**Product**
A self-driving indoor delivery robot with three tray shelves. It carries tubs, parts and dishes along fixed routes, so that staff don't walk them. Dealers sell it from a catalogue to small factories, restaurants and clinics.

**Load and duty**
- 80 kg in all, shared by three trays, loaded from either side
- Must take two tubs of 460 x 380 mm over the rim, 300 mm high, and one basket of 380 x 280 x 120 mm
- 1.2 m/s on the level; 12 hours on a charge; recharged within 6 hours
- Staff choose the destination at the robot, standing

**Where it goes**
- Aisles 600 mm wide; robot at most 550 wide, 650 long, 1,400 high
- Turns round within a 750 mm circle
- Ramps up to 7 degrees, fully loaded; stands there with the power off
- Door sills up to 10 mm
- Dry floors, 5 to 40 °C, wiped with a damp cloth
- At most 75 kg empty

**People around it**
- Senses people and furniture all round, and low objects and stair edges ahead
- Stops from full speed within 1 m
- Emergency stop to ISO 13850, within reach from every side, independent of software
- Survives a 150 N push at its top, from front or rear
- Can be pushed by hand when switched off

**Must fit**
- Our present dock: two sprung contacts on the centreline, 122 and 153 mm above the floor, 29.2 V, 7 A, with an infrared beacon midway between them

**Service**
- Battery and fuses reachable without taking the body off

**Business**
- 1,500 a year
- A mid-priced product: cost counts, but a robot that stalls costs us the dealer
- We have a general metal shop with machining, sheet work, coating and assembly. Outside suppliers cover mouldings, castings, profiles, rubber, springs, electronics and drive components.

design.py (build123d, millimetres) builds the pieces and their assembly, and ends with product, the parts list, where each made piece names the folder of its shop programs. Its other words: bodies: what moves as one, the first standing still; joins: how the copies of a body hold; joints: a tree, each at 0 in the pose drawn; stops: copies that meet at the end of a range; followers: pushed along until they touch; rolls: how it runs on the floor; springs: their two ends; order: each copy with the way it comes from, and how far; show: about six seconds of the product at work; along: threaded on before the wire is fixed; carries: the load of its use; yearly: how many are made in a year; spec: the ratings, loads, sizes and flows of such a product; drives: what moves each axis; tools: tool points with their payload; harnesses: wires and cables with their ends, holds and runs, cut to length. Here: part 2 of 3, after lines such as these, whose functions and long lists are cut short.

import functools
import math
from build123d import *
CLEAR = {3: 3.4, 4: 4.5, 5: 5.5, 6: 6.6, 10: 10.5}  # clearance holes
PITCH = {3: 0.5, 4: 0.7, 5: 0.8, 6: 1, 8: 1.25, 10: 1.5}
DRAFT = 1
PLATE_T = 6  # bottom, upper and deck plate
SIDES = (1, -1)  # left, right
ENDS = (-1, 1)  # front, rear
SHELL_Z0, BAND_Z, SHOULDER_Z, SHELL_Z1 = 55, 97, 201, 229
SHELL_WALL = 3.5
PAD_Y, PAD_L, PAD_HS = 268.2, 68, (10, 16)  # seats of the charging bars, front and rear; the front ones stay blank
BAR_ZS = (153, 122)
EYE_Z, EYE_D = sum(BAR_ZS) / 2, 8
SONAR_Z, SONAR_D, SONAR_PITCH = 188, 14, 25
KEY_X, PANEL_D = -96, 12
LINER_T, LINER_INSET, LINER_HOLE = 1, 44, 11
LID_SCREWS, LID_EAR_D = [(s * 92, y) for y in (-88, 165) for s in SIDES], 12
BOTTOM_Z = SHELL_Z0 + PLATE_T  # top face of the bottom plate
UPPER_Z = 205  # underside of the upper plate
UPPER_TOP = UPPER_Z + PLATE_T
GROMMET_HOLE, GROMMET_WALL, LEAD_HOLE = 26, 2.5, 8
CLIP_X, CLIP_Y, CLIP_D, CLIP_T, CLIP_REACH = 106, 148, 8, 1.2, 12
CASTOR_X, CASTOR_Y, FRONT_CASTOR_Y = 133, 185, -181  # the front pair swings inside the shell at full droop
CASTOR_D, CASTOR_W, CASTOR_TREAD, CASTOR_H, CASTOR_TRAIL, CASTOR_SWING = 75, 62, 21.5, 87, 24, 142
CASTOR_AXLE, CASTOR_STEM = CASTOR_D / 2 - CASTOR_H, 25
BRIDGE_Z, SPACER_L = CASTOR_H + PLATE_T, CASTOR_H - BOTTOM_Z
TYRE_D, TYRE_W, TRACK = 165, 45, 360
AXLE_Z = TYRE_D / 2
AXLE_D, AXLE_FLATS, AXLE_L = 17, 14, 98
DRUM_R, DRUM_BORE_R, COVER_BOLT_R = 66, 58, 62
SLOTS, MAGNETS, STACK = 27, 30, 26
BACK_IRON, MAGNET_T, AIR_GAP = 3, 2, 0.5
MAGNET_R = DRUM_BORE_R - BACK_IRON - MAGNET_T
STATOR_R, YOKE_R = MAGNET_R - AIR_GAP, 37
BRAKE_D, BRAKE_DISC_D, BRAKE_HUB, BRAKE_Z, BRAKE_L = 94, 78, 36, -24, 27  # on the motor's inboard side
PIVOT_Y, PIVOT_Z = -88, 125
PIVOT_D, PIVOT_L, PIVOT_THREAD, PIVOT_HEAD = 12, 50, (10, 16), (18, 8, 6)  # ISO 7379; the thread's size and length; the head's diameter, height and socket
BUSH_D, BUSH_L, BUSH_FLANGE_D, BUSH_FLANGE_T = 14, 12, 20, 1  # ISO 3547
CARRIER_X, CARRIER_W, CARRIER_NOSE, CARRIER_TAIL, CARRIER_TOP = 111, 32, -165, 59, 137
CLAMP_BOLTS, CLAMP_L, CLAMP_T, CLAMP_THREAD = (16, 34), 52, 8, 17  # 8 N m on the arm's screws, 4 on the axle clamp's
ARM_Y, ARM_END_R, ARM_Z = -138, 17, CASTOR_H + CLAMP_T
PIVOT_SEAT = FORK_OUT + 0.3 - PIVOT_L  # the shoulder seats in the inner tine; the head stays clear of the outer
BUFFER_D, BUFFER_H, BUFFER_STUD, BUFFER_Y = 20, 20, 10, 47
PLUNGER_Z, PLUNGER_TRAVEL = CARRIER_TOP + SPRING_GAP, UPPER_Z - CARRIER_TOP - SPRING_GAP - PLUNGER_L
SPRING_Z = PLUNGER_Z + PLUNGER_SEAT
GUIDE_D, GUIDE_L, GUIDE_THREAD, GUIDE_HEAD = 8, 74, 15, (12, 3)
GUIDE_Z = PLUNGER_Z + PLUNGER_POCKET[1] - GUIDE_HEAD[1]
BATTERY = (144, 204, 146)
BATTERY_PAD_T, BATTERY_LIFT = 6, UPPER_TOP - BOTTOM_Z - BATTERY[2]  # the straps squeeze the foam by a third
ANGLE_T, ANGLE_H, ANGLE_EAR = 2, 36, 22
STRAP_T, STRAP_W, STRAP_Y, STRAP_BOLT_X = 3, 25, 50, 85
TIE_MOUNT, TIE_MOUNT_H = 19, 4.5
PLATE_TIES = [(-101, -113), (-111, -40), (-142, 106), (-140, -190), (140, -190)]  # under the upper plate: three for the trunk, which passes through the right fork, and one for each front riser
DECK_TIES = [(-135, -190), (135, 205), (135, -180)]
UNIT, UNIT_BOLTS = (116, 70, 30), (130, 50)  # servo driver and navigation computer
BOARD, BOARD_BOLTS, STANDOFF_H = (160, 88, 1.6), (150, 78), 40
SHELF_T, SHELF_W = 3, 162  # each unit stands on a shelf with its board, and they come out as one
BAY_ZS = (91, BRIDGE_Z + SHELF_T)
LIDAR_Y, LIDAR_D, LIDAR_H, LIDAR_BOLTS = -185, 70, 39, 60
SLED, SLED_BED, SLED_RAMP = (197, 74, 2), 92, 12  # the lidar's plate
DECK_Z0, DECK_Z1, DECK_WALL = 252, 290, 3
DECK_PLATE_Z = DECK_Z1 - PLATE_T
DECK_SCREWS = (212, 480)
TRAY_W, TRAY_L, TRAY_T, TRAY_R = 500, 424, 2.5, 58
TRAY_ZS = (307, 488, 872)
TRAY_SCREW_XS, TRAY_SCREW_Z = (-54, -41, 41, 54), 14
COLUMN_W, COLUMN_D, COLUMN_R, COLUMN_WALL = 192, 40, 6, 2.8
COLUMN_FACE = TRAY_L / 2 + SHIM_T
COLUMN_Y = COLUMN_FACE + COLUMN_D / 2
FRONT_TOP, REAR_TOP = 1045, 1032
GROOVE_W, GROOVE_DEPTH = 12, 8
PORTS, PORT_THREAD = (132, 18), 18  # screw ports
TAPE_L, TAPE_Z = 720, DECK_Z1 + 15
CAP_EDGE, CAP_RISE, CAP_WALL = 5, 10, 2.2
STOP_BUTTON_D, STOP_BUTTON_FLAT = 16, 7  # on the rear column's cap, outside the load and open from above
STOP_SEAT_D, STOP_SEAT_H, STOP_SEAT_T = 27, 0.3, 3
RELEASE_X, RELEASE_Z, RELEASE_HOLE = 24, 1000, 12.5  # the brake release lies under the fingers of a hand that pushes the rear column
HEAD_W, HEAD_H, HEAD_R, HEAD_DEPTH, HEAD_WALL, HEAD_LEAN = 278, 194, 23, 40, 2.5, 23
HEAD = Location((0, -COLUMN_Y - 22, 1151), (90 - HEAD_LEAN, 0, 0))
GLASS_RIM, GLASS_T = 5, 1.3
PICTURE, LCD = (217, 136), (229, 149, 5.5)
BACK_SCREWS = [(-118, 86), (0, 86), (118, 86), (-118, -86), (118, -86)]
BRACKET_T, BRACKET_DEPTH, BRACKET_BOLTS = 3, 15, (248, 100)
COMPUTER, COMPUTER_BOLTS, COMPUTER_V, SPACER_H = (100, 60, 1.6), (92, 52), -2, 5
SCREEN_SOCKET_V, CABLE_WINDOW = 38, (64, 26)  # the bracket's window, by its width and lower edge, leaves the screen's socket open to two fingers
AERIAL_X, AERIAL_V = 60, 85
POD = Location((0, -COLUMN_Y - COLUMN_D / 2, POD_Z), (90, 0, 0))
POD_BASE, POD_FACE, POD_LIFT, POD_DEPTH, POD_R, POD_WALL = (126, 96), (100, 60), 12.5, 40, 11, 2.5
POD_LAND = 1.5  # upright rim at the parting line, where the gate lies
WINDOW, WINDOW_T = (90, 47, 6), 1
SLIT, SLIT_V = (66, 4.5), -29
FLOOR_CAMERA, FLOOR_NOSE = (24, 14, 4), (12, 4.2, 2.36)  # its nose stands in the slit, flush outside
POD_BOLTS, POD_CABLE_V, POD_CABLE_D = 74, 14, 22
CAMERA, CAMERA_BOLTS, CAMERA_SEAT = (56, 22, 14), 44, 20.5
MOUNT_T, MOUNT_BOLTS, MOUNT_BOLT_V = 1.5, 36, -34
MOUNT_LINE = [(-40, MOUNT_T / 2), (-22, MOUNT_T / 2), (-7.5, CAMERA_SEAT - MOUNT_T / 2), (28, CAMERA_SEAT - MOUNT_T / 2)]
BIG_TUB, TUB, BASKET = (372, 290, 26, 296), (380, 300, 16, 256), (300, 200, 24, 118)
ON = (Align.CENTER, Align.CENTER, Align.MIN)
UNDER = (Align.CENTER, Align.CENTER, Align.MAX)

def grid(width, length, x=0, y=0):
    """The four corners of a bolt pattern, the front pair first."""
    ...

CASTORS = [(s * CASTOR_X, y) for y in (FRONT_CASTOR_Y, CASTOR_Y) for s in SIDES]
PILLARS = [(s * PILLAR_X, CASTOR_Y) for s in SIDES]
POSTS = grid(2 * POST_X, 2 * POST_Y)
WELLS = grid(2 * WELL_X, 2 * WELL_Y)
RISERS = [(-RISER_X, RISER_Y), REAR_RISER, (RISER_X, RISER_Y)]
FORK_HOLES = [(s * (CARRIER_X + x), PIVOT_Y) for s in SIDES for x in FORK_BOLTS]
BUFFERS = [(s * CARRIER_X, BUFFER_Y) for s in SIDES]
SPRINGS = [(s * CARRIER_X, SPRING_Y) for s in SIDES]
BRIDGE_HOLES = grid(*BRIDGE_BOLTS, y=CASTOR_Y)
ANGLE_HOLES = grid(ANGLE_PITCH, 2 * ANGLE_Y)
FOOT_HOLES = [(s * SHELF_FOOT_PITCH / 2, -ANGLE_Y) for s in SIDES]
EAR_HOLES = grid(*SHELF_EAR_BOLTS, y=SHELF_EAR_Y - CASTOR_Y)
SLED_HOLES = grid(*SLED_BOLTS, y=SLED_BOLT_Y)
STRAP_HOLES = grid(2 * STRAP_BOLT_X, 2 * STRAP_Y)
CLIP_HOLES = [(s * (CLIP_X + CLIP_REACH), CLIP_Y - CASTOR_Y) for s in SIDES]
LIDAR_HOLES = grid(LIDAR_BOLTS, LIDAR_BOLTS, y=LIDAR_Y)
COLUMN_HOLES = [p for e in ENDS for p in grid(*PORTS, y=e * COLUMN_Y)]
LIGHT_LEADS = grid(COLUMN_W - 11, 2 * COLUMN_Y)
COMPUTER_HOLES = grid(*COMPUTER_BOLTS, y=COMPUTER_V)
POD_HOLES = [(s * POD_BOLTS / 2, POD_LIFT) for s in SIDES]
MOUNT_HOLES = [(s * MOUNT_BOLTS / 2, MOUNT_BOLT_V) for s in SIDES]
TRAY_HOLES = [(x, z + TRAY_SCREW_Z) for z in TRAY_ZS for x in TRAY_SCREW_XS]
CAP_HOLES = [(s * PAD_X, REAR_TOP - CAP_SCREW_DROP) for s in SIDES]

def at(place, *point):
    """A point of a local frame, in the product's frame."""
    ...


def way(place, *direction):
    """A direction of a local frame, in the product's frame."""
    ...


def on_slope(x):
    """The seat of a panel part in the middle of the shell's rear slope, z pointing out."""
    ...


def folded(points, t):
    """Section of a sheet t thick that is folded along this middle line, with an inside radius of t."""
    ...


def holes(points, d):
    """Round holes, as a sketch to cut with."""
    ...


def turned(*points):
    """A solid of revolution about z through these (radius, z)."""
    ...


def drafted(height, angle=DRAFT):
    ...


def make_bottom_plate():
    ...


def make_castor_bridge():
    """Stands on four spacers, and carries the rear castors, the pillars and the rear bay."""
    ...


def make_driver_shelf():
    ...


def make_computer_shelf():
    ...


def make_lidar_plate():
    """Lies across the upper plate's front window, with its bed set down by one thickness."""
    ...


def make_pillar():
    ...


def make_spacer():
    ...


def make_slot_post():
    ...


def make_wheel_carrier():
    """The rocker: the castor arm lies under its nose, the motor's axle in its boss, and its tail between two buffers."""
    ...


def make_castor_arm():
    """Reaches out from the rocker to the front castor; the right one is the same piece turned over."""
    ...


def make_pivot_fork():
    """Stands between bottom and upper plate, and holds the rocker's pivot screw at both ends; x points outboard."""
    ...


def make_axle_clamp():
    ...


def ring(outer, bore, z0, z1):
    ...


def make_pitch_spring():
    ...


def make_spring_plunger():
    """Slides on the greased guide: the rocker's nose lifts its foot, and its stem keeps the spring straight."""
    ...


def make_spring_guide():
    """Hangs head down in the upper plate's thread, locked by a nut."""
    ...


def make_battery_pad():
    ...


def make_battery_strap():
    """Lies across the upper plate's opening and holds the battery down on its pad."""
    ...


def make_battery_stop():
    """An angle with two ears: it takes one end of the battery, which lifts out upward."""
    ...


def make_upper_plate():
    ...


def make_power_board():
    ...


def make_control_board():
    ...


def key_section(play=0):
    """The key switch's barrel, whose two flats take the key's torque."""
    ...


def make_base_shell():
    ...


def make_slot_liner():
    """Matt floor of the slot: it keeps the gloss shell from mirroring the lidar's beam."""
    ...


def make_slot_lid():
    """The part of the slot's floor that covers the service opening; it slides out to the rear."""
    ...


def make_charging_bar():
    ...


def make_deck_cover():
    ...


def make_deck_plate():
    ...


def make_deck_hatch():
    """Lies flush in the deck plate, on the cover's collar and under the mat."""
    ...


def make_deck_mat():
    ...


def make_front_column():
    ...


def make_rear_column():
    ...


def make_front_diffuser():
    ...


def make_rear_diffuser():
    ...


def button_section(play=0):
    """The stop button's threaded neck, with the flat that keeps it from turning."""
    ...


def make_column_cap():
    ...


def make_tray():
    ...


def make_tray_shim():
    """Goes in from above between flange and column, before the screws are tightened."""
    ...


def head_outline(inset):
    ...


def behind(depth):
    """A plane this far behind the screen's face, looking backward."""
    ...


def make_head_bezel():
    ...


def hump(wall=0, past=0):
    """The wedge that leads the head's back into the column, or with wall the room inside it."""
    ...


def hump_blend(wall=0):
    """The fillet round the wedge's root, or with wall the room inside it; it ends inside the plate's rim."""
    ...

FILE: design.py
def make_head_back():
    with BuildPart() as back:
        extrude(behind(HEAD_DEPTH) * head_outline(-drafted(HEAD_DEPTH)), HEAD_WALL)
        fillet(back.edges().group_by(Axis.Z)[0], 1.5)
        add(hump())
        add(hump_blend())
        add(hump(HEAD_WALL, past=10), mode=Mode.SUBTRACT)
        add(hump_blend(HEAD_WALL), mode=Mode.SUBTRACT)
        extrude(behind(HEAD_DEPTH) * holes(BACK_SCREWS, CLEAR[3]), 2 * HEAD_WALL, mode=Mode.SUBTRACT)
    return back.part


def make_head_bracket():
    """Stands on the column's end, and carries the bezel and the display computer."""
    t, middle = BRACKET_T, -BRACKET_DEPTH - BRACKET_T / 2
    foot = HEAD.inverse() * Pos(0, -COLUMN_Y, FRONT_TOP)
    line = [tuple((foot * Pos(0, y, t / 2)).position)[1:] for y in (16, -18.5)] + [(-74, middle), (0, middle)]
    with BuildPart() as bracket:
        extrude(Plane.YZ * folded(line, t), PORTS[0] / 2 + 14, both=True)
        with BuildSketch(behind(BRACKET_DEPTH)):
            RectangleRounded(BRACKET_BOLTS[0] + 14, BRACKET_BOLTS[1] + 32, 6)
        extrude(amount=t)
        with BuildSketch(behind(BRACKET_DEPTH)):
            add(holes(grid(*BRACKET_BOLTS), CLEAR[3]))
            add(holes(COMPUTER_HOLES, 3))
            with Locations(*[(s * PORTS[0] / 2, 17) for s in SIDES]):  # the driver reaches the foot's screws through these
                SlotOverall(86, 14, rotation=90)
            with Locations((0, CABLE_WINDOW[1])):
                RectangleRounded(CABLE_WINDOW[0], BRACKET_BOLTS[1], 4, align=(Align.CENTER, Align.MIN))
        extrude(amount=t, mode=Mode.SUBTRACT)
        with BuildSketch(Plane(foot)):  # the harnesses rise here
            with Locations((0, 16)):
                RectangleRounded(100, 30, 4)
            add(holes(grid(*PORTS), CLEAR[6]))
        extrude(amount=t + 1, both=True, mode=Mode.SUBTRACT)
    return bracket.part


@functools.cache
def pod_body(wall=0):
    with BuildPart() as body:
        for z in (0, POD_LAND, POD_DEPTH - wall):
            f = max(z - POD_LAND, 0) / (POD_DEPTH - POD_LAND)
            width, height = (a + f * (b - a) for a, b in zip(POD_BASE, POD_FACE))
            with BuildSketch(Plane.XY.offset(z)):
                with Locations((0, f * POD_LIFT + 0.1 * wall)):
                    RectangleRounded(width - 2.1 * wall, height - 2.2 * wall, POD_R - wall)
        loft(ruled=True)
        if not wall:
            fillet(body.edges().group_by(Axis.Z)[-1], 3)
    return body.part


def pod_tubes():
    """Two screw tubes that reach from behind the window to the column."""
    with BuildPart() as tubes:
        extrude(holes(POD_HOLES, 10), POD_DEPTH - 2, taper=-DRAFT)
    return tubes.part


def make_camera_pod():
    with BuildPart() as pod:
        add(pod_body())
        add(pod_body(POD_WALL), mode=Mode.SUBTRACT)
        add(pod_tubes())
        with BuildSketch(Plane.XY.offset(POD_DEPTH)):
            with Locations((0, POD_LIFT)):
                RectangleRounded(WINDOW[0] + 0.4, WINDOW[1] + 0.4, WINDOW[2] + 0.2)
        extrude(amount=-WINDOW_T, mode=Mode.SUBTRACT)
        with BuildSketch(Plane.XY.offset(10)):
            with Locations((0, POD_LIFT)):
                RectangleRounded(CAMERA[0] + 2, CAMERA[1] + 8, 3)
            with Locations((0, SLIT_V)):
                SlotOverall(*SLIT)
        extrude(amount=POD_DEPTH, taper=-DRAFT, mode=Mode.SUBTRACT)
        extrude(Pos(0, 0, POD_WALL) * holes(POD_HOLES, 6.6), POD_DEPTH, taper=-DRAFT, mode=Mode.SUBTRACT)
        extrude(holes(POD_HOLES, CLEAR[3]), POD_WALL, mode=Mode.SUBTRACT)
    return pod.part


def make_camera_window():
    with BuildPart() as window:
        with BuildSketch():
            RectangleRounded(*WINDOW)
        extrude(amount=WINDOW_T)
    return window.part


def make_camera_mount():
    with BuildPart() as mount:
        extrude(Plane.YZ * folded(MOUNT_LINE, MOUNT_T), CAMERA[0] / 2, both=True)
        with BuildSketch():
            add(holes(MOUNT_HOLES + [(s * CAMERA_BOLTS / 2, POD_LIFT) for s in SIDES], CLEAR[3]))
            with Locations((0, POD_LIFT)):  # the camera's plug
                RectangleRounded(18, 12, 2)
        extrude(amount=CAMERA_SEAT, mode=Mode.SUBTRACT)
    return mount.part


# ---------------------------------------------------------------- hub motor, bought; z points outboard


def make_motor_axle():
    with BuildPart() as axle:
        add(turned((0, 17.5), (6, 17.5), (6, 8), (10, 8), (10, -11), (AXLE_D / 2, -11), (AXLE_D / 2, -AXLE_L), (4.5, -AXLE_L), (4.5, -6), (0, -6)))
        with Locations(*[(s * (AXLE_FLATS / 2 + 2), 0, -27) for s in SIDES]):
            Box(4, AXLE_D, AXLE_L, align=UNDER, mode=Mode.SUBTRACT)
        with Locations((0, AXLE_D / 2, -AXLE_L)):  # the lead leaves sideways
            Box(8, AXLE_D, 10, align=ON, mode=Mode.SUBTRACT)
    return axle.part


def make_motor_stator():
    with BuildPart() as stator:
        with BuildSketch(Plane.XY.offset(-1)):
            Circle(STATOR_R)
            Circle(STATOR_R - 2.5, mode=Mode.SUBTRACT)
            with PolarLocations(STATOR_R - 1.5, SLOTS, start_angle=180 / SLOTS):
                Rectangle(6, 2, mode=Mode.SUBTRACT)
            with PolarLocations(YOKE_R + 6, SLOTS):
                Rectangle(16, 4.4)
            Circle(YOKE_R)
            Circle(YOKE_R - 4, mode=Mode.SUBTRACT)
        extrude(amount=STACK / 2, both=True)
        add(ring(70, 20, -3, 1))
    return stator.part


def make_motor_winding():
    with BuildPart() as winding:
        with Locations((0, 0, -1)):
            with PolarLocations(YOKE_R + 7, SLOTS):
                Box(11, 8.6, STACK + 6)
                Box(11, 4.4, STACK, mode=Mode.SUBTRACT)
        add(ring(2 * YOKE_R + 6, 2 * YOKE_R, -16.5, -14.5))
    return winding.part


def make_motor_encoder():
    with BuildPart() as encoder:
        add(ring(64, 26, -4.6, -3))
        with Locations((0, 0, -4.6)):
            with PolarLocations(20, 3):
                Box(5, 6, 3, align=UNDER)
    return encoder.part


def make_motor_magnets():
    """N35 magnets, bonded in a steel ring that carries their flux; the aluminium drum carries none."""
    with BuildPart() as magnets:
        with BuildSketch(Plane.XY.offset(-1)):
            Circle(DRUM_BORE_R)
            Circle(MAGNET_R, mode=Mode.SUBTRACT)
            with PolarLocations(MAGNET_R, MAGNETS):
                Rectangle(2 * MAGNET_T, 1, mode=Mode.SUBTRACT)
        extrude(amount=STACK / 2, both=True)
    return magnets.part


def make_motor_drum():
    with BuildPart() as drum:
        add(turned((0, 22), (DRUM_R, 22), (DRUM_R, -19), (DRUM_BORE_R, -19), (DRUM_BORE_R, 18), (20, 18), (20, 8), (16, 8), (16, 18), (13, 18), (13, 19), (0, 19)))
        with Locations((0, 0, 18)):
            with PolarLocations(39, 6):
                Box(40, 4, 1.5, align=UNDER)
        with Locations((0, 0, -19)):
            with PolarLocations(COVER_BOLT_R, 6):
                Cylinder(2, 9, align=ON, mode=Mode.SUBTRACT)
    return drum.part


def make_motor_cover():
    with BuildPart() as cover:
        add(turned((14, -23), (DRUM_R, -23), (DRUM_R, -19), (DRUM_BORE_R, -19), (DRUM_BORE_R, -17), (55, -17), (55, -19), (22, -19), (22, -11), (17.5, -11), (17.5, -21), (14, -21)))
        with PolarLocations(COVER_BOLT_R, 6):
            Hole(CLEAR[4] / 2)
        with BuildSketch(Plane.XY.offset(-23)):  # the hexagon that drives the brake disc
            RegularPolygon(BRAKE_HUB / 2, 6, major_radius=False)
            Circle(14, mode=Mode.SUBTRACT)
        extrude(amount=-9)
    return cover.part


def make_brake_disc():
    with BuildPart() as disc:
        with BuildSketch(Plane.XY.offset(BRAKE_Z - 3.1)):
            Circle(BRAKE_DISC_D / 2)
            RegularPolygon(BRAKE_HUB / 2, 6, major_radius=False, mode=Mode.SUBTRACT)
        extrude(amount=-4.8)
    return disc.part


def make_brake_body():
    """Counter plate, armature and magnet, keyed on the axle's flats."""
    with BuildPart() as body:
        add(ring(BRAKE_D, BRAKE_HUB + 10, BRAKE_Z - 3, BRAKE_Z))
        add(ring(BRAKE_D, BRAKE_HUB + 10, BRAKE_Z - 12, BRAKE_Z - 8))
        with BuildSketch(Plane.XY.offset(BRAKE_Z - BRAKE_L)):
            Circle(BRAKE_D / 2)
            with BuildSketch(mode=Mode.SUBTRACT):
                Circle(AXLE_D / 2)
                Rectangle(AXLE_FLATS, AXLE_D + 1, mode=Mode.INTERSECT)
        extrude(amount=BRAKE_L - 12)
        with Locations((0, 0, BRAKE_Z)):
            with PolarLocations((BRAKE_D + BRAKE_DISC_D) / 4, 3):
                Cylinder(3, 10, align=UNDER)
    return body.part


def make_tyre():
    with BuildPart() as tyre:
        add(ring(TYRE_D, 2 * DRUM_R, -TYRE_W / 2, TYRE_W / 2))
        fillet(tyre.edges().filter_by(GeomType.CIRCLE).group_by(SortBy.RADIUS)[-1], 7)
        for z in (-8, 8):
            add(ring(TYRE_D + 2, TYRE_D - 4, z - 1.2, z + 1.2), mode=Mode.SUBTRACT)
    return tyre.part


def bearing_ring(bore, outer, z, inner):
    """One ring of a sealed ball bearing 10 wide; the ball track holds the two together."""
    seat, track = (bore if inner else outer) / 2, (bore + outer) / 4 + (0 if inner else 0.04)
    return turned((seat, z), (track, z), (track, z + 3), (track + 1.5, z + 5), (track, z + 7), (track, z + 10), (seat, z + 10))


def make_drum_bearing_inner():  # 6201
    return bearing_ring(12, 32, 8, True)


def make_drum_bearing_outer():
    return bearing_ring(12, 32, 8, False)


def make_cover_bearing_inner():  # 6003
    return bearing_ring(AXLE_D, 35, -21, True)


def make_cover_bearing_outer():
    return bearing_ring(AXLE_D, 35, -21, False)


# ---------------------------------------------------------------- twin-wheel castor, bought; it trails toward +x


def make_castor_stem():
    with BuildPart() as stem:
        Cylinder(5, CASTOR_STEM, align=ON)
        chamfer(stem.edges().sort_by(Axis.Z)[-1], 1)
        with BuildSketch():
            RegularPolygon(8, 6, major_radius=False)
        extrude(amount=-3)
        Cylinder(5, 37, align=UNDER)
    return stem.part


def make_castor_hood():
    gap, axle = CASTOR_W - 2 * CASTOR_TREAD, Location((CASTOR_TRAIL, 0, CASTOR_AXLE), (90, 0, 0))
    with BuildPart() as hood:
        with BuildSketch(Plane(axle)):
            Circle(CASTOR_D / 2 + 3)
            Rectangle(3 * CASTOR_D, 3 * CASTOR_D, rotation=35, align=(Align.CENTER, Align.MAX), mode=Mode.SUBTRACT)
        extrude(amount=CASTOR_W / 2 - 0.5, both=True)
        fillet(hood.edges().filter_by(GeomType.CIRCLE), 1.5)
        with Locations((0, 0, -3.2)):
            Cylinder(gap / 2 + 1.5, CASTOR_D / 2, align=UNDER)
        with Locations(axle):
            Cylinder(CASTOR_D * 0.3, gap)
            with Locations(*[(0, 0, s * (CASTOR_W + gap) / 4) for s in SIDES]):
                Cylinder(CASTOR_D / 2 + 1, CASTOR_TREAD, mode=Mode.SUBTRACT)
            Cylinder(3, CASTOR_W - 8)
        Cylinder(5.1, 37.2, align=UNDER, mode=Mode.SUBTRACT)
    return hood.part


def make_castor_wheel():
    outer = CASTOR_W / 2
    with BuildPart() as wheel:
        with Locations((0, 0, outer)):
            Cylinder(CASTOR_D / 2, CASTOR_TREAD - 0.3, align=UNDER)
        fillet(wheel.edges().filter_by(GeomType.CIRCLE), 2.5)
        add(ring(54, 18, outer - 1.5, outer), mode=Mode.SUBTRACT)
        Cylinder(3.1, CASTOR_W - 7.8, mode=Mode.SUBTRACT)
    return wheel.part


# ---------------------------------------------------------------- other bought units


def make_bush():
    r, bore, end = BUSH_D / 2, PIVOT_D / 2 + 0.01, BUSH_FLANGE_T - BUSH_L
    return turned((bore, BUSH_FLANGE_T), (BUSH_FLANGE_D / 2, BUSH_FLANGE_T), (BUSH_FLANGE_D / 2, 0), (r, 0), (r, end + 0.6), (r - 0.2, end), (bore, end))


def make_buffer():
    with BuildPart() as buffer:
        Cylinder(BUFFER_D / 2, BUFFER_H, align=ON)
        Cylinder(3, BUFFER_STUD, align=UNDER)
    return buffer.part


def make_battery():
    with BuildPart() as battery:
        Box(*BATTERY, align=ON)
        fillet(battery.edges(), 4)
        with Locations((0, 0, BATTERY[2])):  # webbing handle
            Box(110, 25, 5, align=ON)
            Box(90, 25, 3.5, align=ON, mode=Mode.SUBTRACT)
    return battery.part


SOCKET_X, SOCKET_Z = UNIT[0] / 2 + 2, 17
DRIVER_SOCKETS = {"power": (1, -22, 17, 10), "bus": (-1, -22, 13.5, 7), "left phases": (1, 0, 15, 7), "right phases": (-1, 0, 15, 7), "left encoder": (1, 22, 18, 6), "right encoder": (-1, 22, 18, 6)}  # side, y, width, height
NAVIGATOR_SOCKETS = {"network": (1, -20, 16, 14), "lidar": (1, 6, 13, 6), "power": (-1, -10, 14, 7)}


def cased_unit(sockets, fins):
    """A finned aluminium case on a flange, with its sockets in the two ends."""
    with BuildPart() as unit:
        Box(*UNIT, align=ON)
        with Locations((0, 0, UNIT[2])):
            with GridLocations(UNIT[0] / (fins + 1), 0, fins, 1):
                Box(4, UNIT[1], 4, align=UNDER, mode=Mode.SUBTRACT)
        with BuildSketch():
            RectangleRounded(UNIT_BOLTS[0] + 10, UNIT_BOLTS[1] + 12, 3)
            add(holes(grid(*UNIT_BOLTS), CLEAR[4]), mode=Mode.SUBTRACT)
        extrude(amount=2)
        for side, y, width, height in sockets.values():
            with Locations((side * (SOCKET_X - 1), y, SOCKET_Z)):
                Box(2, width, height)
    return unit.part


def make_servo_driver():
    return cased_unit(DRIVER_SOCKETS, 9)


def make_navigation_computer():
    return cased_unit(NAVIGATOR_SOCKETS, 13)


def make_lidar():
    with BuildPart() as lidar:
        with BuildSketch():
            RectangleRounded(76, 76, 10)
        extrude(amount=14)
        Cylinder(LIDAR_D / 2, LIDAR_H, align=ON)
        fillet(lidar.edges().sort_by(Axis.Z)[-1], 3)
        extrude(holes(grid(LIDAR_BOLTS, LIDAR_BOLTS), 3), 7, mode=Mode.SUBTRACT)
    return lidar.part


def make_sonar():
    with BuildPart() as sonar:
        with GridLocations(SONAR_PITCH, 0, 2, 1):
            Cylinder(SONAR_D / 2, 12, align=UNDER)
            Cylinder(SONAR_D / 2 - 1, 0.8, align=UNDER, mode=Mode.SUBTRACT)
        with Locations((0, -2, -12)):
            Box(46, 20, 1.6, align=UNDER)
            Box(12, 5, 7, align=UNDER)
    return sonar.part


def make_docking_eye():
    return turned((0, 0.5), (EYE_D / 2 - 1, 0.5), (EYE_D / 2, 0), (EYE_D / 2, -SHELL_WALL - 1.2), (6, -SHELL_WALL - 1.2), (6, -14), (0, -14))


def make_key_switch():
    with BuildPart() as switch:
        add(turned((0, 3), (6.5, 3), (8, 1.5), (8, 0), (5, 0), (5, -22), (0, -22)))
        extrude(key_section(), -12)
        with BuildSketch(Plane.YZ):  # the key, which stays in while the robot is on
            with Locations((0, 7)):
                Rectangle(6, 9)
            with Locations((0, 16)):
                RectangleRounded(16, 13, 5)
        extrude(amount=1, both=True)
    return switch.part


def make_charge_socket():
    with BuildPart() as socket:
        with BuildSketch():  # flange and dust flap
            RectangleRounded(28, 14, 3)
        extrude(amount=2.5)
        with Locations((0, 0, 2.5)):
            with GridLocations(6, 0, 3, 1):
                Box(2, 8, 1, mode=Mode.SUBTRACT)
        add(turned((0, 0), (PANEL_D / 2, 0), (PANEL_D / 2, -12), (5.5, -12), (5.5, -18), (0, -18)))
    return socket.part


def make_stop_button():
    with BuildPart() as button:
        add(ring(20, 12.2, 0, 9))
        extrude(button_section(), -10)
        extrude(button_section(-0.5), -20)
    return button.part


def make_stop_mushroom():
    with BuildPart() as mushroom:
        add(turned((0, 4), (6, 4), (6, 13), (15, 13), (15, 24), (0, 24)))
        fillet(mushroom.edges().sort_by(Axis.Z)[-1], 6)
    return mushroom.part


def make_release_switch():
    return turned((0, -2), (4.6, -2), (4.6, 1.5), (6, 1.5), (7, 0.5), (7, 0), (PANEL_D / 2, 0), (PANEL_D / 2, -12), (5, -12), (5, -18), (0, -18))


def make_release_button():
    """Lies under its rim, so a tub that slides against it doesn't press it."""
    return turned((0, -0.5), (4.5, -0.5), (4.5, 1.2), (0, 1.2))


def make_light_strip():
    with BuildPart() as strip:
        Box(0.5, 8, TAPE_L, align=(Align.MIN, Align.CENTER, Align.MIN))
        with Locations(*[(1.2, 0, z) for z in range(15, TAPE_L, 30)]):
            Box(1.6, 5, 5)
    return strip.part


def make_touch_glass():
    with BuildPart() as glass:
        extrude(head_outline(GLASS_RIM), -GLASS_T)
        Box(*PICTURE, 4, mode=Mode.SUBTRACT)
    return glass.part


def make_display():
    with BuildPart() as display:
        Box(*PICTURE, GLASS_T, align=UNDER)
        with Locations((0, 0, -GLASS_T)):
            Box(*LCD, align=UNDER)
        with Locations((0, SCREEN_SOCKET_V, -GLASS_T - LCD[2])):  # socket of the flat cable
            Box(26, 6, 2.4, align=UNDER)
    return display.part


COMPUTER_SOCKETS = {"network": (-30, 16, 14), "power": (-14, 8, 7), "floor": (0, 9, 5), "camera": (16, 12, 5), "speaker": (32, 8, 5)}  # x, width, height


def make_display_computer():
    """Its parts stand toward -z, its sockets along the lower edge."""
    with BuildPart() as computer:
        with BuildSketch():
            RectangleRounded(*COMPUTER[:2], 3)
            add(holes(grid(*COMPUTER_BOLTS), 3.2), mode=Mode.SUBTRACT)
        extrude(amount=-COMPUTER[2])
        with Locations((0, 0, -COMPUTER[2])):
            with Locations((6, 4)):
                Box(30, 26, 2, align=UNDER)
                with GridLocations(5.7, 0, 6, 1):
                    Box(1.5, 26, 9, align=UNDER)
            with Locations((0, COMPUTER[1] / 2 - 3)):
                Box(26, 6, 2.4, align=UNDER)
            for x, width, height in COMPUTER_SOCKETS.values():
                with Locations((x, (height - COMPUTER[1]) / 2)):
                    Box(width, height, height, align=UNDER)
    return computer.part


def make_aerial():
    with BuildPart() as aerial:
        Box(46, 12, 1, align=UNDER)
    return aerial.part


def make_depth_camera():
    with BuildPart() as camera:
        with BuildSketch():
            RectangleRounded(*CAMERA[:2], 5)
        extrude(amount=CAMERA[2])
        with Locations((0, 0, CAMERA[2])):
            with GridLocations(18, 0, 3, 1):
                Cylinder(4.5, 2, mode=Mode.SUBTRACT)
        extrude(holes([(s * CAMERA_BOLTS / 2, 0) for s in SIDES], 3), 6, mode=Mode.SUBTRACT)
    return camera.part

def make_floor_camera():
    with BuildPart() as camera:
        with Locations((0, -1.5, 0)):
            Box(*FLOOR_NOSE, align=UNDER)
            with GridLocations(6, 0, 2, 1):
                Cylinder(1.5, 0.6, mode=Mode.SUBTRACT)
        with Locations((0, -3, -FLOOR_NOSE[2])):
            Box(*FLOOR_CAMERA, align=UNDER)
    return camera.part


def make_speaker():
    with BuildPart() as speaker:
        Box(50, 12, 11, align=ON)
        with BuildSketch(Plane.XY.offset(11)):
            SlotOverall(40, 8)
        extrude(amount=-1, mode=Mode.SUBTRACT)
    return speaker.part


def grommet(hole, panel):
    r = hole / 2
    return turned((r - GROMMET_WALL, -2), (r + 2, -2), (r + 2, 0), (r, 0), (r, panel), (r + 2, panel), (r + 2, panel + 2), (r - GROMMET_WALL, panel + 2))


def make_grommet():
    return grommet(GROMMET_HOLE, PLATE_T)


def make_pod_grommet():
    return grommet(POD_CABLE_D, COLUMN_WALL)


def make_lead_grommet():
    """Pushed in from below, 5% over size; it ends flush under the diffuser."""
    r = LEAD_HOLE / 2 + 0.2
    return turned((2.5, -1.5), (r + 1.5, -1.5), (r + 1.5, 0), (r, 0), (r, PLATE_T), (2.5, PLATE_T))


def make_tie_mount():
    """The bundle lies along y over its bridge."""
    with BuildPart() as mount:
        with BuildSketch():
            RectangleRounded(TIE_MOUNT, TIE_MOUNT, 2)
        extrude(amount=1.2)
        Box(5, 9, TIE_MOUNT_H, align=ON)
        with Locations((0, 0, 1.2)):
            Box(5, 5, 2, align=ON, mode=Mode.SUBTRACT)
    return mount.part


def make_cable_clip():
    r, bend = (CLIP_D + CLIP_T) / 2, 1 + CLIP_T / 2
    centre, upper, end = r + CLIP_T / 2, 1.5 * CLIP_T + 0.2, CLIP_REACH + 5
    fall = math.degrees(math.asin((centre - upper - bend) / (r + bend)))
    knee = (r + bend) * math.cos(math.radians(fall))
    with BuildPart() as clip:
        with BuildLine(Plane.XZ) as path:
            Line((end, CLIP_T / 2), (0, CLIP_T / 2))
            CenterArc((0, centre), r, -90, -270 - fall)
            CenterArc((knee, upper + bend), bend, 180 - fall, 90 + fall)
            Line((knee, upper), (end, upper))
        with BuildSketch(Plane(origin=(end, 0, CLIP_T / 2), x_dir=(0, 1, 0), z_dir=(-1, 0, 0))):
            Rectangle(10, CLIP_T)
        sweep(path=path.line)
        with Locations((CLIP_REACH, 0)):
            Cylinder(2.2, 10, mode=Mode.SUBTRACT)
    return clip.part


# ---------------------------------------------------------------- fasteners

HEADS = {"ISO4762": {6: (10, 6, 5)}, "ISO7380": {4: (7.6, 2.2, 2.5), 5: (9.5, 2.75, 3), 6: (10.5, 3.3, 4)}, "ISO10642": {4: (8.96, 2.48, 2.5), 6: (13.44, 3.72, 4)},
         "ISO7045": {3: (5.6, 2.4, 0)}, "TAPPING": {2.9: (5.5, 2.4, 0)}}  # diameter, height, hexagon socket (0: cross recess)


def make_screw(standard, d, length):
    across, high, key = HEADS[standard][d]
    top = 0 if standard == "ISO10642" else high
    with BuildPart() as screw:
        if standard == "ISO10642":
            Cone(d / 2, across / 2, high, align=UNDER)
        elif standard == "ISO7380":
            with BuildSketch(Plane.XZ):
                with BuildLine():
                    Polyline((across / 2, 0.15 * high), (across / 2, 0), (0, 0), (0, high), (0.62 * key, high))
                    RadiusArc((0.62 * key, high), (across / 2, 0.15 * high), 0.55 * across)
                make_face()
            revolve(axis=Axis.Z)
        else:
            Cylinder(across / 2, high, align=ON)
            fillet(screw.edges().sort_by(Axis.Z)[-1], 0.6 if key else 1.2)
        Cylinder(d / 2, length, align=UNDER)
        with BuildSketch(Plane.XY.offset(top)):
            if key:
                RegularPolygon(key / 2, 6, major_radius=False)
            else:
                Rectangle(2.8, 0.7)
                Rectangle(0.7, 2.8)
        extrude(amount=-0.55 * high, mode=Mode.SUBTRACT)
    return screw.part


def make_pivot_screw():
    (d, length), (head, high, key), r = PIVOT_THREAD, PIVOT_HEAD, PIVOT_D / 2 - 0.01
    with BuildPart() as screw:
        add(turned((0, -length), (d / 2, -length), (d / 2, -3), (4, -3), (4, 0), (r, 0), (r, PIVOT_L), (head / 2, PIVOT_L), (head / 2, PIVOT_L + high), (0, PIVOT_L + high)))
        with BuildSketch(Plane.XY.offset(PIVOT_L + high)):
            RegularPolygon(key / 2, 6, major_radius=False)
        extrude(amount=-5, mode=Mode.SUBTRACT)
    return screw.part


def make_nut(d, flats, high, collar=0):
    with BuildPart() as nut:
        with BuildSketch():
            RegularPolygon(flats / 2, 6, major_radius=False)
        extrude(amount=high)
        if collar:
            Cylinder(flats / 2 - 0.5, high + collar, align=ON)
        Hole(d / 2)
    return nut.part


def make_standoff(high):
    with BuildPart() as standoff:
        with BuildSketch():
            RegularPolygon(2.75, 6, major_radius=False)
        extrude(amount=high)
        Cylinder(1.5, 6, align=UNDER)
        with Locations((0, 0, high)):
            Cylinder(1.5, min(high - 1, 7), align=UNDER, mode=Mode.SUBTRACT)
    return standoff.part


def make_insert():
    return ring(5, 4, -6, 0)


# ---------------------------------------------------------------- cargo


def make_tub(width, length, flare, high, wall=2):
    with BuildPart() as tub:
        for inset, mode in ((0, Mode.ADD), (wall, Mode.SUBTRACT)):
            for z, out in ((inset, -inset), (high, flare - inset)):
                with BuildSketch(Plane.XY.offset(z)):
                    RectangleRounded(width + 2 * out, length + 2 * out, 24 - inset)
            loft(ruled=True, mode=mode)
        for inner, depth in ((flare - 1, wall), (flare + 16 - wall, 12)):  # the turned-down rim
            with BuildSketch(Plane.XY.offset(high)):
                RectangleRounded(width + 2 * flare + 32, length + 2 * flare + 32, 26)
                RectangleRounded(width + 2 * inner, length + 2 * inner, 23, mode=Mode.SUBTRACT)
            extrude(amount=-depth)
    return tub.part


def make_basket():
    with BuildPart() as basket:
        add(make_tub(*BASKET))
        for plane, count in ((Plane.XZ, 17), (Plane.YZ, 10)):
            with BuildSketch(plane):
                with Locations((0, 56)):
                    with GridLocations(15, 44, count, 2):
                        Rectangle(5, 36)
            extrude(amount=BASKET[0], both=True, mode=Mode.SUBTRACT)
    return basket.part


# ---------------------------------------------------------------- places

FLIP = Rot(180, 0, 0)
TO_FRONT, TO_REAR = Rot(90, 0, 0), Rot(-90, 0, 0)
HUBS = [Location((s * TRACK / 2, 0, AXLE_Z), (0, s * 90, 0)) for s in SIDES]
SWIVELS = [Location((x, y, CASTOR_H), (0, 0, 90)) for x, y in CASTORS]
FORKS = [Location((s * CARRIER_X, PIVOT_Y, BOTTOM_Z), (0, 0, 90 - s * 90)) for s in SIDES]
BAYS = [Pos(0, e * CASTOR_Y, z) for e, z in zip(ENDS, BAY_ZS)]
GROOVES = [Location((x, y, DECK_Z1), (0, 0, 0 if x > 0 else 180)) for x, y in grid(COLUMN_W - 2 * GROOVE_DEPTH, 2 * COLUMN_Y)]
CLAMP_Z = AXLE_Z - AXLE_FLATS / 2 - CLAMP_T
SONAR = Pos(0, -266, SONAR_Z) * TO_FRONT
EYE = Pos(0, PAD_Y, EYE_Z) * TO_REAR
STOP_BUTTON = Pos(0, COLUMN_Y, REAR_TOP + CAP_EDGE + CAP_RISE + STOP_SEAT_H)
RELEASE = Pos(RELEASE_X, COLUMN_FACE, RELEASE_Z) * TO_FRONT
BRACKET_BACK = HEAD * Pos(0, 0, -BRACKET_DEPTH - BRACKET_T)
HEAD_COMPUTER = BRACKET_BACK * Pos(0, COMPUTER_V, -SPACER_H)
AERIALS = [HEAD * Pos(s * AERIAL_X, AERIAL_V, -GLASS_T - HEAD_WALL) for s in SIDES]
RAMP_FOOT, RAMP_TOP = (Vector(0, *p) for p in MOUNT_LINE[1:3])
SPEAKER = POD * Pos((RAMP_FOOT + RAMP_TOP) / 2) * Rot((RAMP_TOP - RAMP_FOOT).get_angle(Vector(0, 1, 0)), 0, 0) * Pos(0, 0, MOUNT_T / 2)
CHIN_FOOT, CHIN = Vector(0, -POD_BASE[1] / 2, POD_LAND), Vector(0, POD_LIFT + (POD_BASE[1] - POD_FACE[1]) / 2, POD_DEPTH - POD_LAND)
FLOOR_VIEW = POD * Pos(CHIN_FOOT + CHIN * ((SLIT_V - CHIN_FOOT.Y) / CHIN.Y)) * Rot(CHIN.get_angle(Vector(0, 1, 0)), 0, 0)  # 52 degrees down: the floor from 0.15 to 2.4 m ahead
TIE_MOUNTS = [Pos(x, y, UPPER_Z) * FLIP for x, y in PLATE_TIES] + [Pos(x, y, DECK_Z0 + DECK_WALL) for x, y in DECK_TIES]

SCREWS = {  # the machine screws come with a locking patch
    "Bridge screw": ("ISO10642", 6, 16), "Frame screw": ("ISO4762", 6, 16), "Clamp screw": ("ISO4762", 6, 20), "Post screw": ("ISO4762", 6, 16), "Column screw": ("ISO4762", 6, 20),
    "Deck screw": ("ISO10642", 6, 16), "Cover screw": ("ISO10642", 4, 12), "Strap screw": ("ISO7380", 5, 8), "Unit screw": ("ISO7380", 4, 6), "Clip screw": ("ISO7380", 4, 8),
    "Shell screw": ("ISO7380", 4, 8), "Tray screw": ("ISO7380", 4, 10), "Motor screw": ("ISO7380", 4, 10), "Neck screw": ("ISO7380", 6, 16), "Board screw": ("ISO7045", 3, 6),
    "Computer screw": ("ISO7045", 3, 5), "Lidar screw": ("ISO7045", 3, 8), "Camera screw": ("ISO7045", 3, 6), "Pod screw": ("TAPPING", 2.9, 9.5), "Head screw": ("TAPPING", 2.9, 9.5),
    "Angle screw": ("ISO7380", 4, 10), "Mount screw": ("TAPPING", 2.9, 6.5), "Shelf screw": ("ISO7380", 4, 8), "Lid screw": ("TAPPING", 2.9, 9.5), "Cap screw": ("ISO7380", 4, 10),
    "Fork screw": ("ISO10642", 6, 16), "Arm screw": ("ISO4762", 6, 20),
}


def copies(piece, places):
    return [place * piece for place in places]


def level(points, z, turn=Location()):
    return [Pos(x, y, z) * turn for x, y in points]


if __name__ == "__main__":
    screw = {name: make_screw(*size) for name, size in SCREWS.items()}
    assembly = Compound(children=[
        Pos(0, 0, SHELL_Z0) * make_bottom_plate(),  # Bottom plate-1
        *copies(make_spacer(), level(BRIDGE_HOLES, BOTTOM_Z) + level(BUFFERS, UPPER_Z - SPACER_L)),  # Spacer
        Pos(0, CASTOR_Y, CASTOR_H) * make_castor_bridge(),  # Castor bridge-1
        *copies(screw["Bridge screw"], level(BRIDGE_HOLES, SHELL_Z0, FLIP) + level(BRIDGE_HOLES, BRIDGE_Z)),  # Bridge screw
        Pos(0, 0, BOTTOM_Z) * make_computer_shelf(),  # Computer shelf-1
        Pos(0, CASTOR_Y, BRIDGE_Z) * make_driver_shelf(),  # Driver shelf-1
        *copies(screw["Shelf screw"], level(FOOT_HOLES, BOTTOM_Z + SHELF_T) + [BAYS[1] * p for p in level(EAR_HOLES, 0)] + level(SLED_HOLES, UPPER_TOP + SLED[2])),  # Shelf screw
        *copies(make_battery_stop(), [Location((0, 0, BOTTOM_Z + SHELF_T), (0, 0, 180)), Pos(0, 0, BOTTOM_Z)]),  # Battery stop
        *copies(screw["Angle screw"], level(ANGLE_HOLES[:2], BOTTOM_Z + SHELF_T + ANGLE_T) + level(ANGLE_HOLES[2:], BOTTOM_Z + ANGLE_T)),  # Angle screw
        *copies(make_pillar(), level(PILLARS, BRIDGE_Z)),  # Pillar
        *copies(make_pivot_fork(), FORKS),  # Pivot fork
        *copies(screw["Fork screw"], level(FORK_HOLES, SHELL_Z0, FLIP)),  # Fork screw
        *copies(make_pivot_screw(), [fork * Location((PIVOT_SEAT, 0, PIVOT_Z - BOTTOM_Z), (0, 90, 0)) for fork in FORKS]),  # Pivot screw
        *copies(screw["Frame screw"], level(PILLARS, CASTOR_H, FLIP) + level(BUFFERS + PILLARS + FORK_HOLES, UPPER_TOP)),  # Frame screw
        *copies(make_castor_stem(), SWIVELS),  # Castor stem
        *copies(make_castor_hood(), SWIVELS),  # Castor hood
        *copies(make_castor_wheel(), [p * Pos(CASTOR_TRAIL, 0, CASTOR_AXLE) * turn for p in SWIVELS for turn in (TO_FRONT, TO_REAR)]),  # Castor wheel
        *copies(make_nut(10, 16, 8.4, 3), level(CASTORS[:2], ARM_Z) + level(CASTORS[2:], BRIDGE_Z)),  # Castor nut
        *copies(make_wheel_carrier(), [Pos(s * CARRIER_X, 0, 0) for s in SIDES]),  # Wheel carrier
        *copies(make_bush(), [Location((s * CARRIER_X + k * CARRIER_W / 2, PIVOT_Y, PIVOT_Z), (0, k * 90, 0)) for s in SIDES for k in SIDES]),  # Bush
        *copies(make_castor_arm(), [Pos(CARRIER_X, 0, CASTOR_H), Location((-CARRIER_X, 0, ARM_Z), (0, 180, 0))]),  # Castor arm
        *copies(screw["Arm screw"], [p for s in SIDES for p in level(grid(*CLAMP_BOLTS, s * CARRIER_X, ARM_Y), CASTOR_H, FLIP)]),  # Arm screw
        *copies(make_axle_clamp(), [Pos(s * CARRIER_X, 0, CLAMP_Z) for s in SIDES]),  # Axle clamp
        *copies(screw["Clamp screw"], [p for s in SIDES for p in level(grid(*CLAMP_BOLTS, s * CARRIER_X), CLAMP_Z, FLIP)]),  # Clamp screw
        *copies(make_buffer(), level(BUFFERS, BOTTOM_Z) + level(BUFFERS, UPPER_Z - SPACER_L, FLIP)),  # Buffer
        *copies(make_pitch_spring(), level(SPRINGS, SPRING_Z)),  # Pitch spring
        *copies(make_spring_plunger(), level(SPRINGS, PLUNGER_Z)),  # Spring plunger
        *copies(make_spring_guide(), level(SPRINGS, GUIDE_Z)),  # Spring guide
        *copies(make_nut(GUIDE_D, 13, 4), level(SPRINGS, UPPER_TOP)),  # Guide nut
        *copies(make_motor_axle(), HUBS),  # Motor axle
        *copies(make_motor_stator(), HUBS),  # Motor stator
        *copies(make_motor_winding(), HUBS),  # Motor winding
        *copies(make_motor_encoder(), HUBS),  # Motor encoder
        *copies(make_drum_bearing_inner(), HUBS),  # Drum bearing inner
        *copies(make_cover_bearing_inner(), HUBS),  # Cover bearing inner
        *copies(make_drum_bearing_outer(), HUBS),  # Drum bearing outer
        *copies(make_cover_bearing_outer(), HUBS),  # Cover bearing outer
        *copies(make_motor_magnets(), HUBS),  # Motor magnets
        *copies(make_motor_drum(), HUBS),  # Motor drum
        *copies(make_motor_cover(), HUBS),  # Motor cover
        *copies(make_brake_disc(), HUBS),  # Brake disc
        *copies(make_brake_body(), HUBS),  # Brake body
        *copies(screw["Motor screw"], [hub * Rot(0, 0, 60 * k) * Pos(COVER_BOLT_R, 0, -23) * FLIP for hub in HUBS for k in range(6)]),  # Motor screw
        *copies(make_tyre(), HUBS),  # Tyre
        Pos(0, 0, BOTTOM_Z) * make_battery_pad(),  # Battery pad-1
        Pos(0, 0, BOTTOM_Z + BATTERY_LIFT) * make_battery(),  # Battery-1
        *copies(make_battery_strap(), [Pos(0, e * STRAP_Y, UPPER_TOP) for e in ENDS]),  # Battery strap
        *copies(screw["Strap screw"], level(STRAP_HOLES, UPPER_TOP + STRAP_T)),  # Strap screw
        BAYS[0] * make_navigation_computer(),  # Navigation computer-1
        BAYS[1] * make_servo_driver(),  # Servo driver-1
        *copies(screw["Unit screw"], [bay * p for bay in BAYS for p in level(grid(*UNIT_BOLTS), 2)]),  # Unit screw
        *copies(make_standoff(STANDOFF_H), [bay * p for bay in BAYS for p in level(grid(*BOARD_BOLTS), 0)]),  # Standoff
        BAYS[0] * Pos(0, 0, STANDOFF_H) * make_control_board(),  # Control board-1
        BAYS[1] * Pos(0, 0, STANDOFF_H) * make_power_board(),  # Power board-1
        *copies(screw["Board screw"], [bay * p for bay in BAYS for p in level(grid(*BOARD_BOLTS), STANDOFF_H + BOARD[2])]),  # Board screw
        *copies(make_cable_clip(), [Location((s * CLIP_X, CLIP_Y, BRIDGE_Z), (0, 0, 90 - s * 90)) for s in SIDES]),  # Cable clip
        *copies(screw["Clip screw"], [Pos(0, CASTOR_Y, BRIDGE_Z) * p for p in level(CLIP_HOLES, 2 * CLIP_T + 0.2)]),  # Clip screw
        Pos(0, 0, UPPER_Z) * make_upper_plate(),  # Upper plate-1
        *copies(make_slot_post(), level(POSTS, UPPER_TOP)),  # Slot post
        *copies(screw["Post screw"], level(POSTS, UPPER_Z, FLIP)),  # Post screw
        Pos(0, 0, UPPER_TOP) * make_lidar_plate(),  # Lidar plate-1
        Pos(0, LIDAR_Y, UPPER_TOP) * make_lidar(),  # Lidar-1
        *copies(screw["Lidar screw"], level(LIDAR_HOLES, UPPER_TOP - SLED[2], FLIP)),  # Lidar screw
        *copies(make_grommet(), level(RISERS, UPPER_Z) + level([(0, e * COLUMN_Y) for e in ENDS], DECK_PLATE_Z)),  # Grommet
        *copies(make_tie_mount(), TIE_MOUNTS),  # Tie mount
        Location() * make_base_shell(),  # Base shell-1
        *copies(screw["Shell screw"], level(WELLS, UPPER_TOP + SHELL_WALL)),  # Shell screw
        Pos(0, 0, SHELL_Z1) * make_slot_liner(),  # Slot liner-1
        Pos(0, 0, SHELL_Z1) * make_slot_lid(),  # Slot lid-1
        *copies(screw["Lid screw"], level(LID_SCREWS, SHELL_Z1 + LINER_T)),  # Lid screw
        SONAR * make_sonar(),  # Sonar-1
        *copies(make_charging_bar(), [Pos(0, PAD_Y, z) * TO_REAR for z in BAR_ZS]),  # Charging bar
        EYE * make_docking_eye(),  # Docking eye-1
        on_slope(KEY_X) * make_key_switch(),  # Key switch-1
        on_slope(0) * make_charge_socket(),  # Charge socket-1
        *copies(make_nut(PANEL_D, 14, 2.5), [on_slope(x) * Pos(0, 0, -SHELL_WALL - 0.02) * FLIP for x in (KEY_X, 0)] + [RELEASE * Pos(0, 0, -COLUMN_WALL) * FLIP]),  # Panel nut
        Pos(0, 0, DECK_Z0) * make_deck_cover(),  # Deck cover-1
        *copies(make_insert(), level(grid(*DECK_SCREWS), DECK_PLATE_Z)),  # Insert
        Pos(0, 0, DECK_PLATE_Z) * make_deck_plate(),  # Deck plate-1
        *copies(make_lead_grommet(), level(LIGHT_LEADS, DECK_PLATE_Z)),  # Lead grommet
        *copies(screw["Cover screw"], level(grid(*DECK_SCREWS), DECK_Z1)),  # Cover screw
        *copies(screw["Deck screw"], level(POSTS, DECK_Z1)),  # Deck screw
        Pos(0, 0, DECK_PLATE_Z) * make_deck_hatch(),  # Deck hatch-1
        Pos(0, 0, DECK_Z1) * make_deck_mat(),  # Deck mat-1
        Pos(0, -COLUMN_Y, DECK_Z1) * make_front_column(),  # Front column-1
        Location((0, COLUMN_Y, DECK_Z1), (0, 0, 180)) * make_rear_column(),  # Rear column-1
        *copies(screw["Column screw"], level(COLUMN_HOLES, DECK_PLATE_Z, FLIP)),  # Column screw
        *copies(make_light_strip(), [p * Pos(0, 0, TAPE_Z - DECK_Z1) for p in GROOVES]),  # Light strip
        *copies(make_front_diffuser(), GROOVES[:2]),  # Front diffuser
        *copies(make_rear_diffuser(), GROOVES[2:]),  # Rear diffuser
        RELEASE * make_release_switch(),  # Release switch-1
        RELEASE * make_release_button(),  # Release button-1
        STOP_BUTTON * make_stop_button(),  # Stop button-1
        STOP_BUTTON * make_stop_mushroom(),  # Stop mushroom-1
        STOP_BUTTON * Pos(0, 0, -STOP_SEAT_T) * FLIP * make_nut(STOP_BUTTON_D, 19, 3),  # Stop button nut-1
        Pos(0, COLUMN_Y, REAR_TOP) * make_column_cap(),  # Column cap-1
        *copies(screw["Cap screw"], [Pos(x, COLUMN_FACE, z) * TO_FRONT for x, z in CAP_HOLES]),  # Cap screw
        *copies(make_tray(), [Pos(0, 0, z) for z in TRAY_ZS]),  # Tray
        *copies(make_tray_shim(), [Rot(0, 0, turn) * Pos(0, -TRAY_L / 2, z + TRAY_SCREW_Z) * TO_FRONT for z in TRAY_ZS for turn in (0, 180)]),  # Tray shim
        *copies(screw["Tray screw"], [Pos(x, e * (TRAY_L / 2 - TRAY_T), z) * Rot(e * 90, 0, 0) for e in ENDS for x, z in TRAY_HOLES]),  # Tray screw
        POD * make_camera_mount(),  # Camera mount-1
        POD * Pos(0, POD_LIFT, CAMERA_SEAT) * make_depth_camera(),  # Depth camera-1
        *copies(screw["Camera screw"], [POD * Pos(s * CAMERA_BOLTS / 2, POD_LIFT, CAMERA_SEAT - MOUNT_T) * FLIP for s in SIDES]),  # Camera screw
        SPEAKER * make_speaker(),  # Speaker-1
        POD * make_camera_pod(),  # Camera pod-1
        FLOOR_VIEW * make_floor_camera(),  # Floor camera-1
        *copies(screw["Mount screw"], [POD * p for p in level(MOUNT_HOLES, MOUNT_T)]),  # Mount screw
        *copies(screw["Pod screw"], [POD * p for p in level(POD_HOLES, POD_WALL)]),  # Pod screw
        POD * Pos(0, POD_CABLE_V, -COLUMN_WALL) * make_pod_grommet(),  # Pod grommet-1
        POD * Pos(0, POD_LIFT, POD_DEPTH - WINDOW_T) * make_camera_window(),  # Camera window-1
        HEAD * make_head_bracket(),  # Head bracket-1
        *copies(screw["Neck screw"], level(COLUMN_HOLES[:4], FRONT_TOP + BRACKET_T)),  # Neck screw
        *copies(make_standoff(SPACER_H), [BRACKET_BACK * p for p in level(COMPUTER_HOLES, 0, FLIP)]),  # Short standoff
        HEAD_COMPUTER * make_display_computer(),  # Display computer-1
        *copies(screw["Computer screw"], [HEAD_COMPUTER * p for p in level(grid(*COMPUTER_BOLTS), -COMPUTER[2], FLIP)]),  # Computer screw
        HEAD * make_head_bezel(),  # Head bezel-1
        HEAD * make_touch_glass(),  # Touch glass-1
        HEAD * make_display(),  # Display-1
        *copies(make_aerial(), AERIALS),  # Aerial
        HEAD * make_head_back(),  # Head back-1
        *copies(screw["Head screw"], [BRACKET_BACK * p for p in level(grid(*BRACKET_BOLTS), 0, FLIP)] + [HEAD * p for p in level(BACK_SCREWS, -HEAD_DEPTH - HEAD_WALL, FLIP)]),  # Head screw
        Pos(50, 22, TRAY_ZS[2] + TRAY_T) * make_tub(*BIG_TUB),  # Large tub-1
        Pos(-32, 0, TRAY_ZS[1] + TRAY_T) * make_tub(*TUB),  # Tub-1
        Pos(14, -24, TRAY_ZS[0] + TRAY_T) * make_basket(),  # Basket-1
    ])


# ---------------------------------------------------------------- product


def each(name, last, first=1):
    return [f"{name}-{k}" for k in range(first, last + 1)]


def thread(d, start, end, male=False, pitch=None):
    return {"male": male, "d": d, "pitch": pitch or PITCH[d], "from": list(start), "to": list(end)}


def bought(what, material, finish, grams, **more):
    return {"bought": what, "material": material, "finish": finish, "grams": grams, **more}


def put(what, side=None, travel=30):
    step = {"put": [what] if isinstance(what, str) else what}
    return {**step, "from": list(side), "travel": travel} if side else step


def group(name, side, travel, *steps):
    return [{"group": name, "steps": list(steps)}, put("@" + name, side, travel)]


UP, DOWN, FRONT, REAR, LEFT, RIGHT = [0, 0, 1], [0, 0, -1], [0, -1, 0], [0, 1, 0], [1, 0, 0], [-1, 0, 0]
FACING, BACKWARD, UP_SCREEN, DOWN_SCREEN = way(HEAD, 0, 0, 1), way(HEAD, 0, 0, -1), way(HEAD, 0, 1, 0), way(HEAD, 0, -1, 0)
WHITE_PAINT, WHITE_PLASTIC = "#ece9e2 paint", "#ece9e2 plastic"
STEEL, STRONG_STEEL, BAR_STEEL = "mild steel S235", "structural steel S355", "free-cutting steel 11SMnPb30"
MADE = {
    "Bottom plate": (STEEL, "zinc steel"), "Castor bridge": (STRONG_STEEL, "zinc steel"), "Upper plate": (STEEL, "zinc steel"), "Axle clamp": (STRONG_STEEL, "zinc steel"),
    "Pillar": (BAR_STEEL, "zinc steel"), "Slot post": (BAR_STEEL, "blackened steel"), "Spacer": (BAR_STEEL, "zinc steel"),
    "Wheel carrier": ("aluminium 6061-T6", "aluminium"), "Pivot fork": ("aluminium 6061-T6", "aluminium"), "Castor arm": (STRONG_STEEL, "zinc steel"),
    "Pitch spring": ("spring steel", "blackened steel"), "Spring plunger": ("acetal (POM)", "black plastic"), "Spring guide": (BAR_STEEL, "zinc steel"),
    "Computer shelf": (STEEL, "zinc steel"), "Driver shelf": (STEEL, "zinc steel"), "Lidar plate": ("steel DC01", "zinc steel"),
    "Battery pad": ("foam", "black rubber"), "Battery strap": (STRONG_STEEL, "zinc steel"),
    "Battery stop": ("steel DC01", "zinc steel"), "Power board": ("FR4", "green"), "Control board": ("FR4", "green"),
    "Base shell": ("ABS", WHITE_PLASTIC), "Slot liner": ("ABS", "black plastic"), "Slot lid": ("ABS", "black plastic"), "Charging bar": ("brass C260", "nickel"),
    "Deck cover": ("ABS", WHITE_PLASTIC), "Deck plate": (STEEL, WHITE_PAINT), "Deck mat": ("rubber EPDM", "black rubber"), "Deck hatch": ("ABS", "black plastic"),
    "Front column": ("aluminium 6063-T6", WHITE_PAINT), "Rear column": ("aluminium 6063-T6", WHITE_PAINT), "Column cap": ("ABS", WHITE_PLASTIC),
    "Front diffuser": ("PC", "#8fb4ff plastic"), "Rear diffuser": ("PC", "#8fb4ff plastic"), "Tray": (STRONG_STEEL, WHITE_PAINT), "Tray shim": ("aluminium 5052-H32", "aluminium"),
    "Head bezel": ("ABS", WHITE_PLASTIC), "Head back": ("ABS", WHITE_PLASTIC), "Head bracket": (STRONG_STEEL, "zinc steel"),
    "Camera pod": ("ABS", WHITE_PLASTIC), "Camera window": ("acrylic", "#141318 plastic"), "Camera mount": ("steel DC01", "zinc steel"),
}
HUB_MOTOR = "servo hub motor 6.5 inch, 24 V 250 W, 8 N m rated, 20 N m peak, 1024-line encoder, with spring-applied brake 12 N m (0.6 A to lift, 0.17 A to hold)"
CASTOR = f"robot castor, two 75 mm nylon wheels with polyurethane treads, stem M10 x {CASTOR_STEM}, 75 kg"
TOUCHSCREEN = "touch display module 10.1 inch 1280 x 800, 3 W"
STOP = "emergency stop button 16 mm, 30 mm head, twist release, 3 NC on a 6-pin socket, 30 V 3 A"
PUSH_BUTTON = "sunk push button 12 mm, momentary, 1 NO, 36 V 2 A, with leads"
PIECES = {
    **{name: {"folder": name.lower().replace(" ", "_"), "material": material, "finish": finish} for name, (material, finish) in MADE.items()},
    **{name: {"bought": f"{standard} {'' if standard == 'TAPPING' else 'M'}{d}x{length}"} for name, (standard, d, length) in SCREWS.items()},
    "Motor axle": bought(HUB_MOTOR, "steel", "steel", 150),
    "Brake body": bought(HUB_MOTOR, "steel", "blackened steel", 1070),
    "Brake disc": bought(HUB_MOTOR, "bakelite", "#5a4632 plastic", 30),
    "Motor stator": bought(HUB_MOTOR, "steel", "steel", 725),
    "Motor winding": bought(HUB_MOTOR, "copper", "copper", 380),
    "Motor encoder": bought(HUB_MOTOR, "FR4", "green", 10),
    "Motor magnets": bought(HUB_MOTOR, "steel", "nickel", 335),
    "Motor drum": bought(HUB_MOTOR, "aluminium", "aluminium", 470, threads=[thread(4, *(at(Rot(0, 0, 60 * k), COVER_BOLT_R, 0, z) for z in (-19, -10))) for k in range(6)]),
    "Motor cover": bought(HUB_MOTOR, "aluminium", "aluminium", 155),
    "Tyre": bought(HUB_MOTOR, "rubber", "black rubber", 400),

    **{f"{seat} bearing {part}": bought(HUB_MOTOR, "steel", "steel", grams) for seat in ("Drum", "Cover") for part, grams in (("inner", 16), ("outer", 22))},
    "Castor stem": bought(CASTOR, "zinc steel", "zinc steel", 38, threads=[thread(10, (0, 0, 0), (0, 0, CASTOR_STEM), True)]),
    "Castor hood": bought(CASTOR, "pa6", "#4a4a4c plastic", 66.6),
    "Castor wheel": bought(CASTOR, "pa6", "#38383a plastic", 50.8),
    "Castor nut": {"bought": "ISO7040 M10"},
    "Guide nut": {"bought": f"ISO4035 M{GUIDE_D}"},
    "Insert": {"bought": "INSERT M4x6"},
    "Bush": bought("flanged composite bush 12 x 14 x 12, flange 20", "mild steel strip with sintered bronze and PTFE lining", "tin-plated steel", 4.88),
    "Pivot screw": bought("shoulder screw 12 x 50, M10, ISO 7379, 12.9, with locking patch", "alloy steel 12.9", "blackened steel", 67, threads=[thread(PIVOT_THREAD[0], (0, 0, -3), (0, 0, -PIVOT_THREAD[1]), True)]),
    "Buffer": bought("rubber stop buffer 20 x 20, 70 Shore A, on a steel plate with stud M6 x 10", "rubber", "black rubber", 14, threads=[thread(6, (0, 0, 0), (0, 0, -BUFFER_STUD), True)]),
    "Battery": bought("LiFePO4 battery pack 25.6 V 30 Ah with protection board (BMS), thermistor and fuel gauge on CAN", "PVC", "#1c62c8 plastic", 7200),
    "Servo driver": bought("two-channel servo driver 24 V, 2 x 10 A, 20 A peak, CANopen, with brake chopper and wired quick-stop input", "aluminium", "black paint", 450),
    "Navigation computer": bought("fanless navigation computer 12 V 10 W", "aluminium", "aluminium", 480),
    "Lidar": bought("lidar 360 degrees, 30 m, 5 V 2 W", "PC", "black plastic", 190, threads=[thread(3, (x, y, 0), (x, y, 7)) for x, y in grid(LIDAR_BOLTS, LIDAR_BOLTS)]),
    "Sonar": bought("ultrasonic range module 40 kHz, 5 V 0.1 W", "ABS", "black plastic", 9),
    "Docking eye": bought("infrared docking receiver 5 V 0.01 W", "PC", "black plastic", 2),
    "Key switch": bought("key switch 12 mm, double-D barrel, off-on, 30 V 4 A, with key", "zinc", "chrome", 18, threads=[thread(PANEL_D, (0, 0, 0), (0, 0, -12), True, 1)]),
    "Charge socket": bought("DC charge socket, panel M12, 30 V 7 A, with dust flap", "pa6", "#9a9a9a plastic", 8, threads=[thread(PANEL_D, (0, 0, 0), (0, 0, -12), True, 1)]),
    "Panel nut": bought("panel nut M12 x 1", "brass", "nickel", 1.2, threads=[thread(PANEL_D, (0, 0, 0), (0, 0, 2.5), pitch=1)]),
    "Stop button": bought(STOP, "pa6", "yellow plastic", 10, threads=[thread(STOP_BUTTON_D, (0, 0, 0), (0, 0, -10), True, 1)]),
    "Stop mushroom": bought(STOP, "pa6", "red plastic", 6),
    "Release switch": bought(PUSH_BUTTON, "stainless steel 304", "stainless steel", 5, threads=[thread(PANEL_D, (0, 0, 0), (0, 0, -12), True, 1)]),
    "Release button": bought(PUSH_BUTTON, "stainless steel 304", "stainless steel", 0.8),
    "Stop button nut": bought("panel nut M16 x 1", "brass", "nickel", 2.8, threads=[thread(STOP_BUTTON_D, (0, 0, 0), (0, 0, 3), pitch=1)]),
    "Light strip": bought("self-adhesive LED tape, blue, 8 x 720, 12 V 2 W", "polyimide", "white plastic", 9),
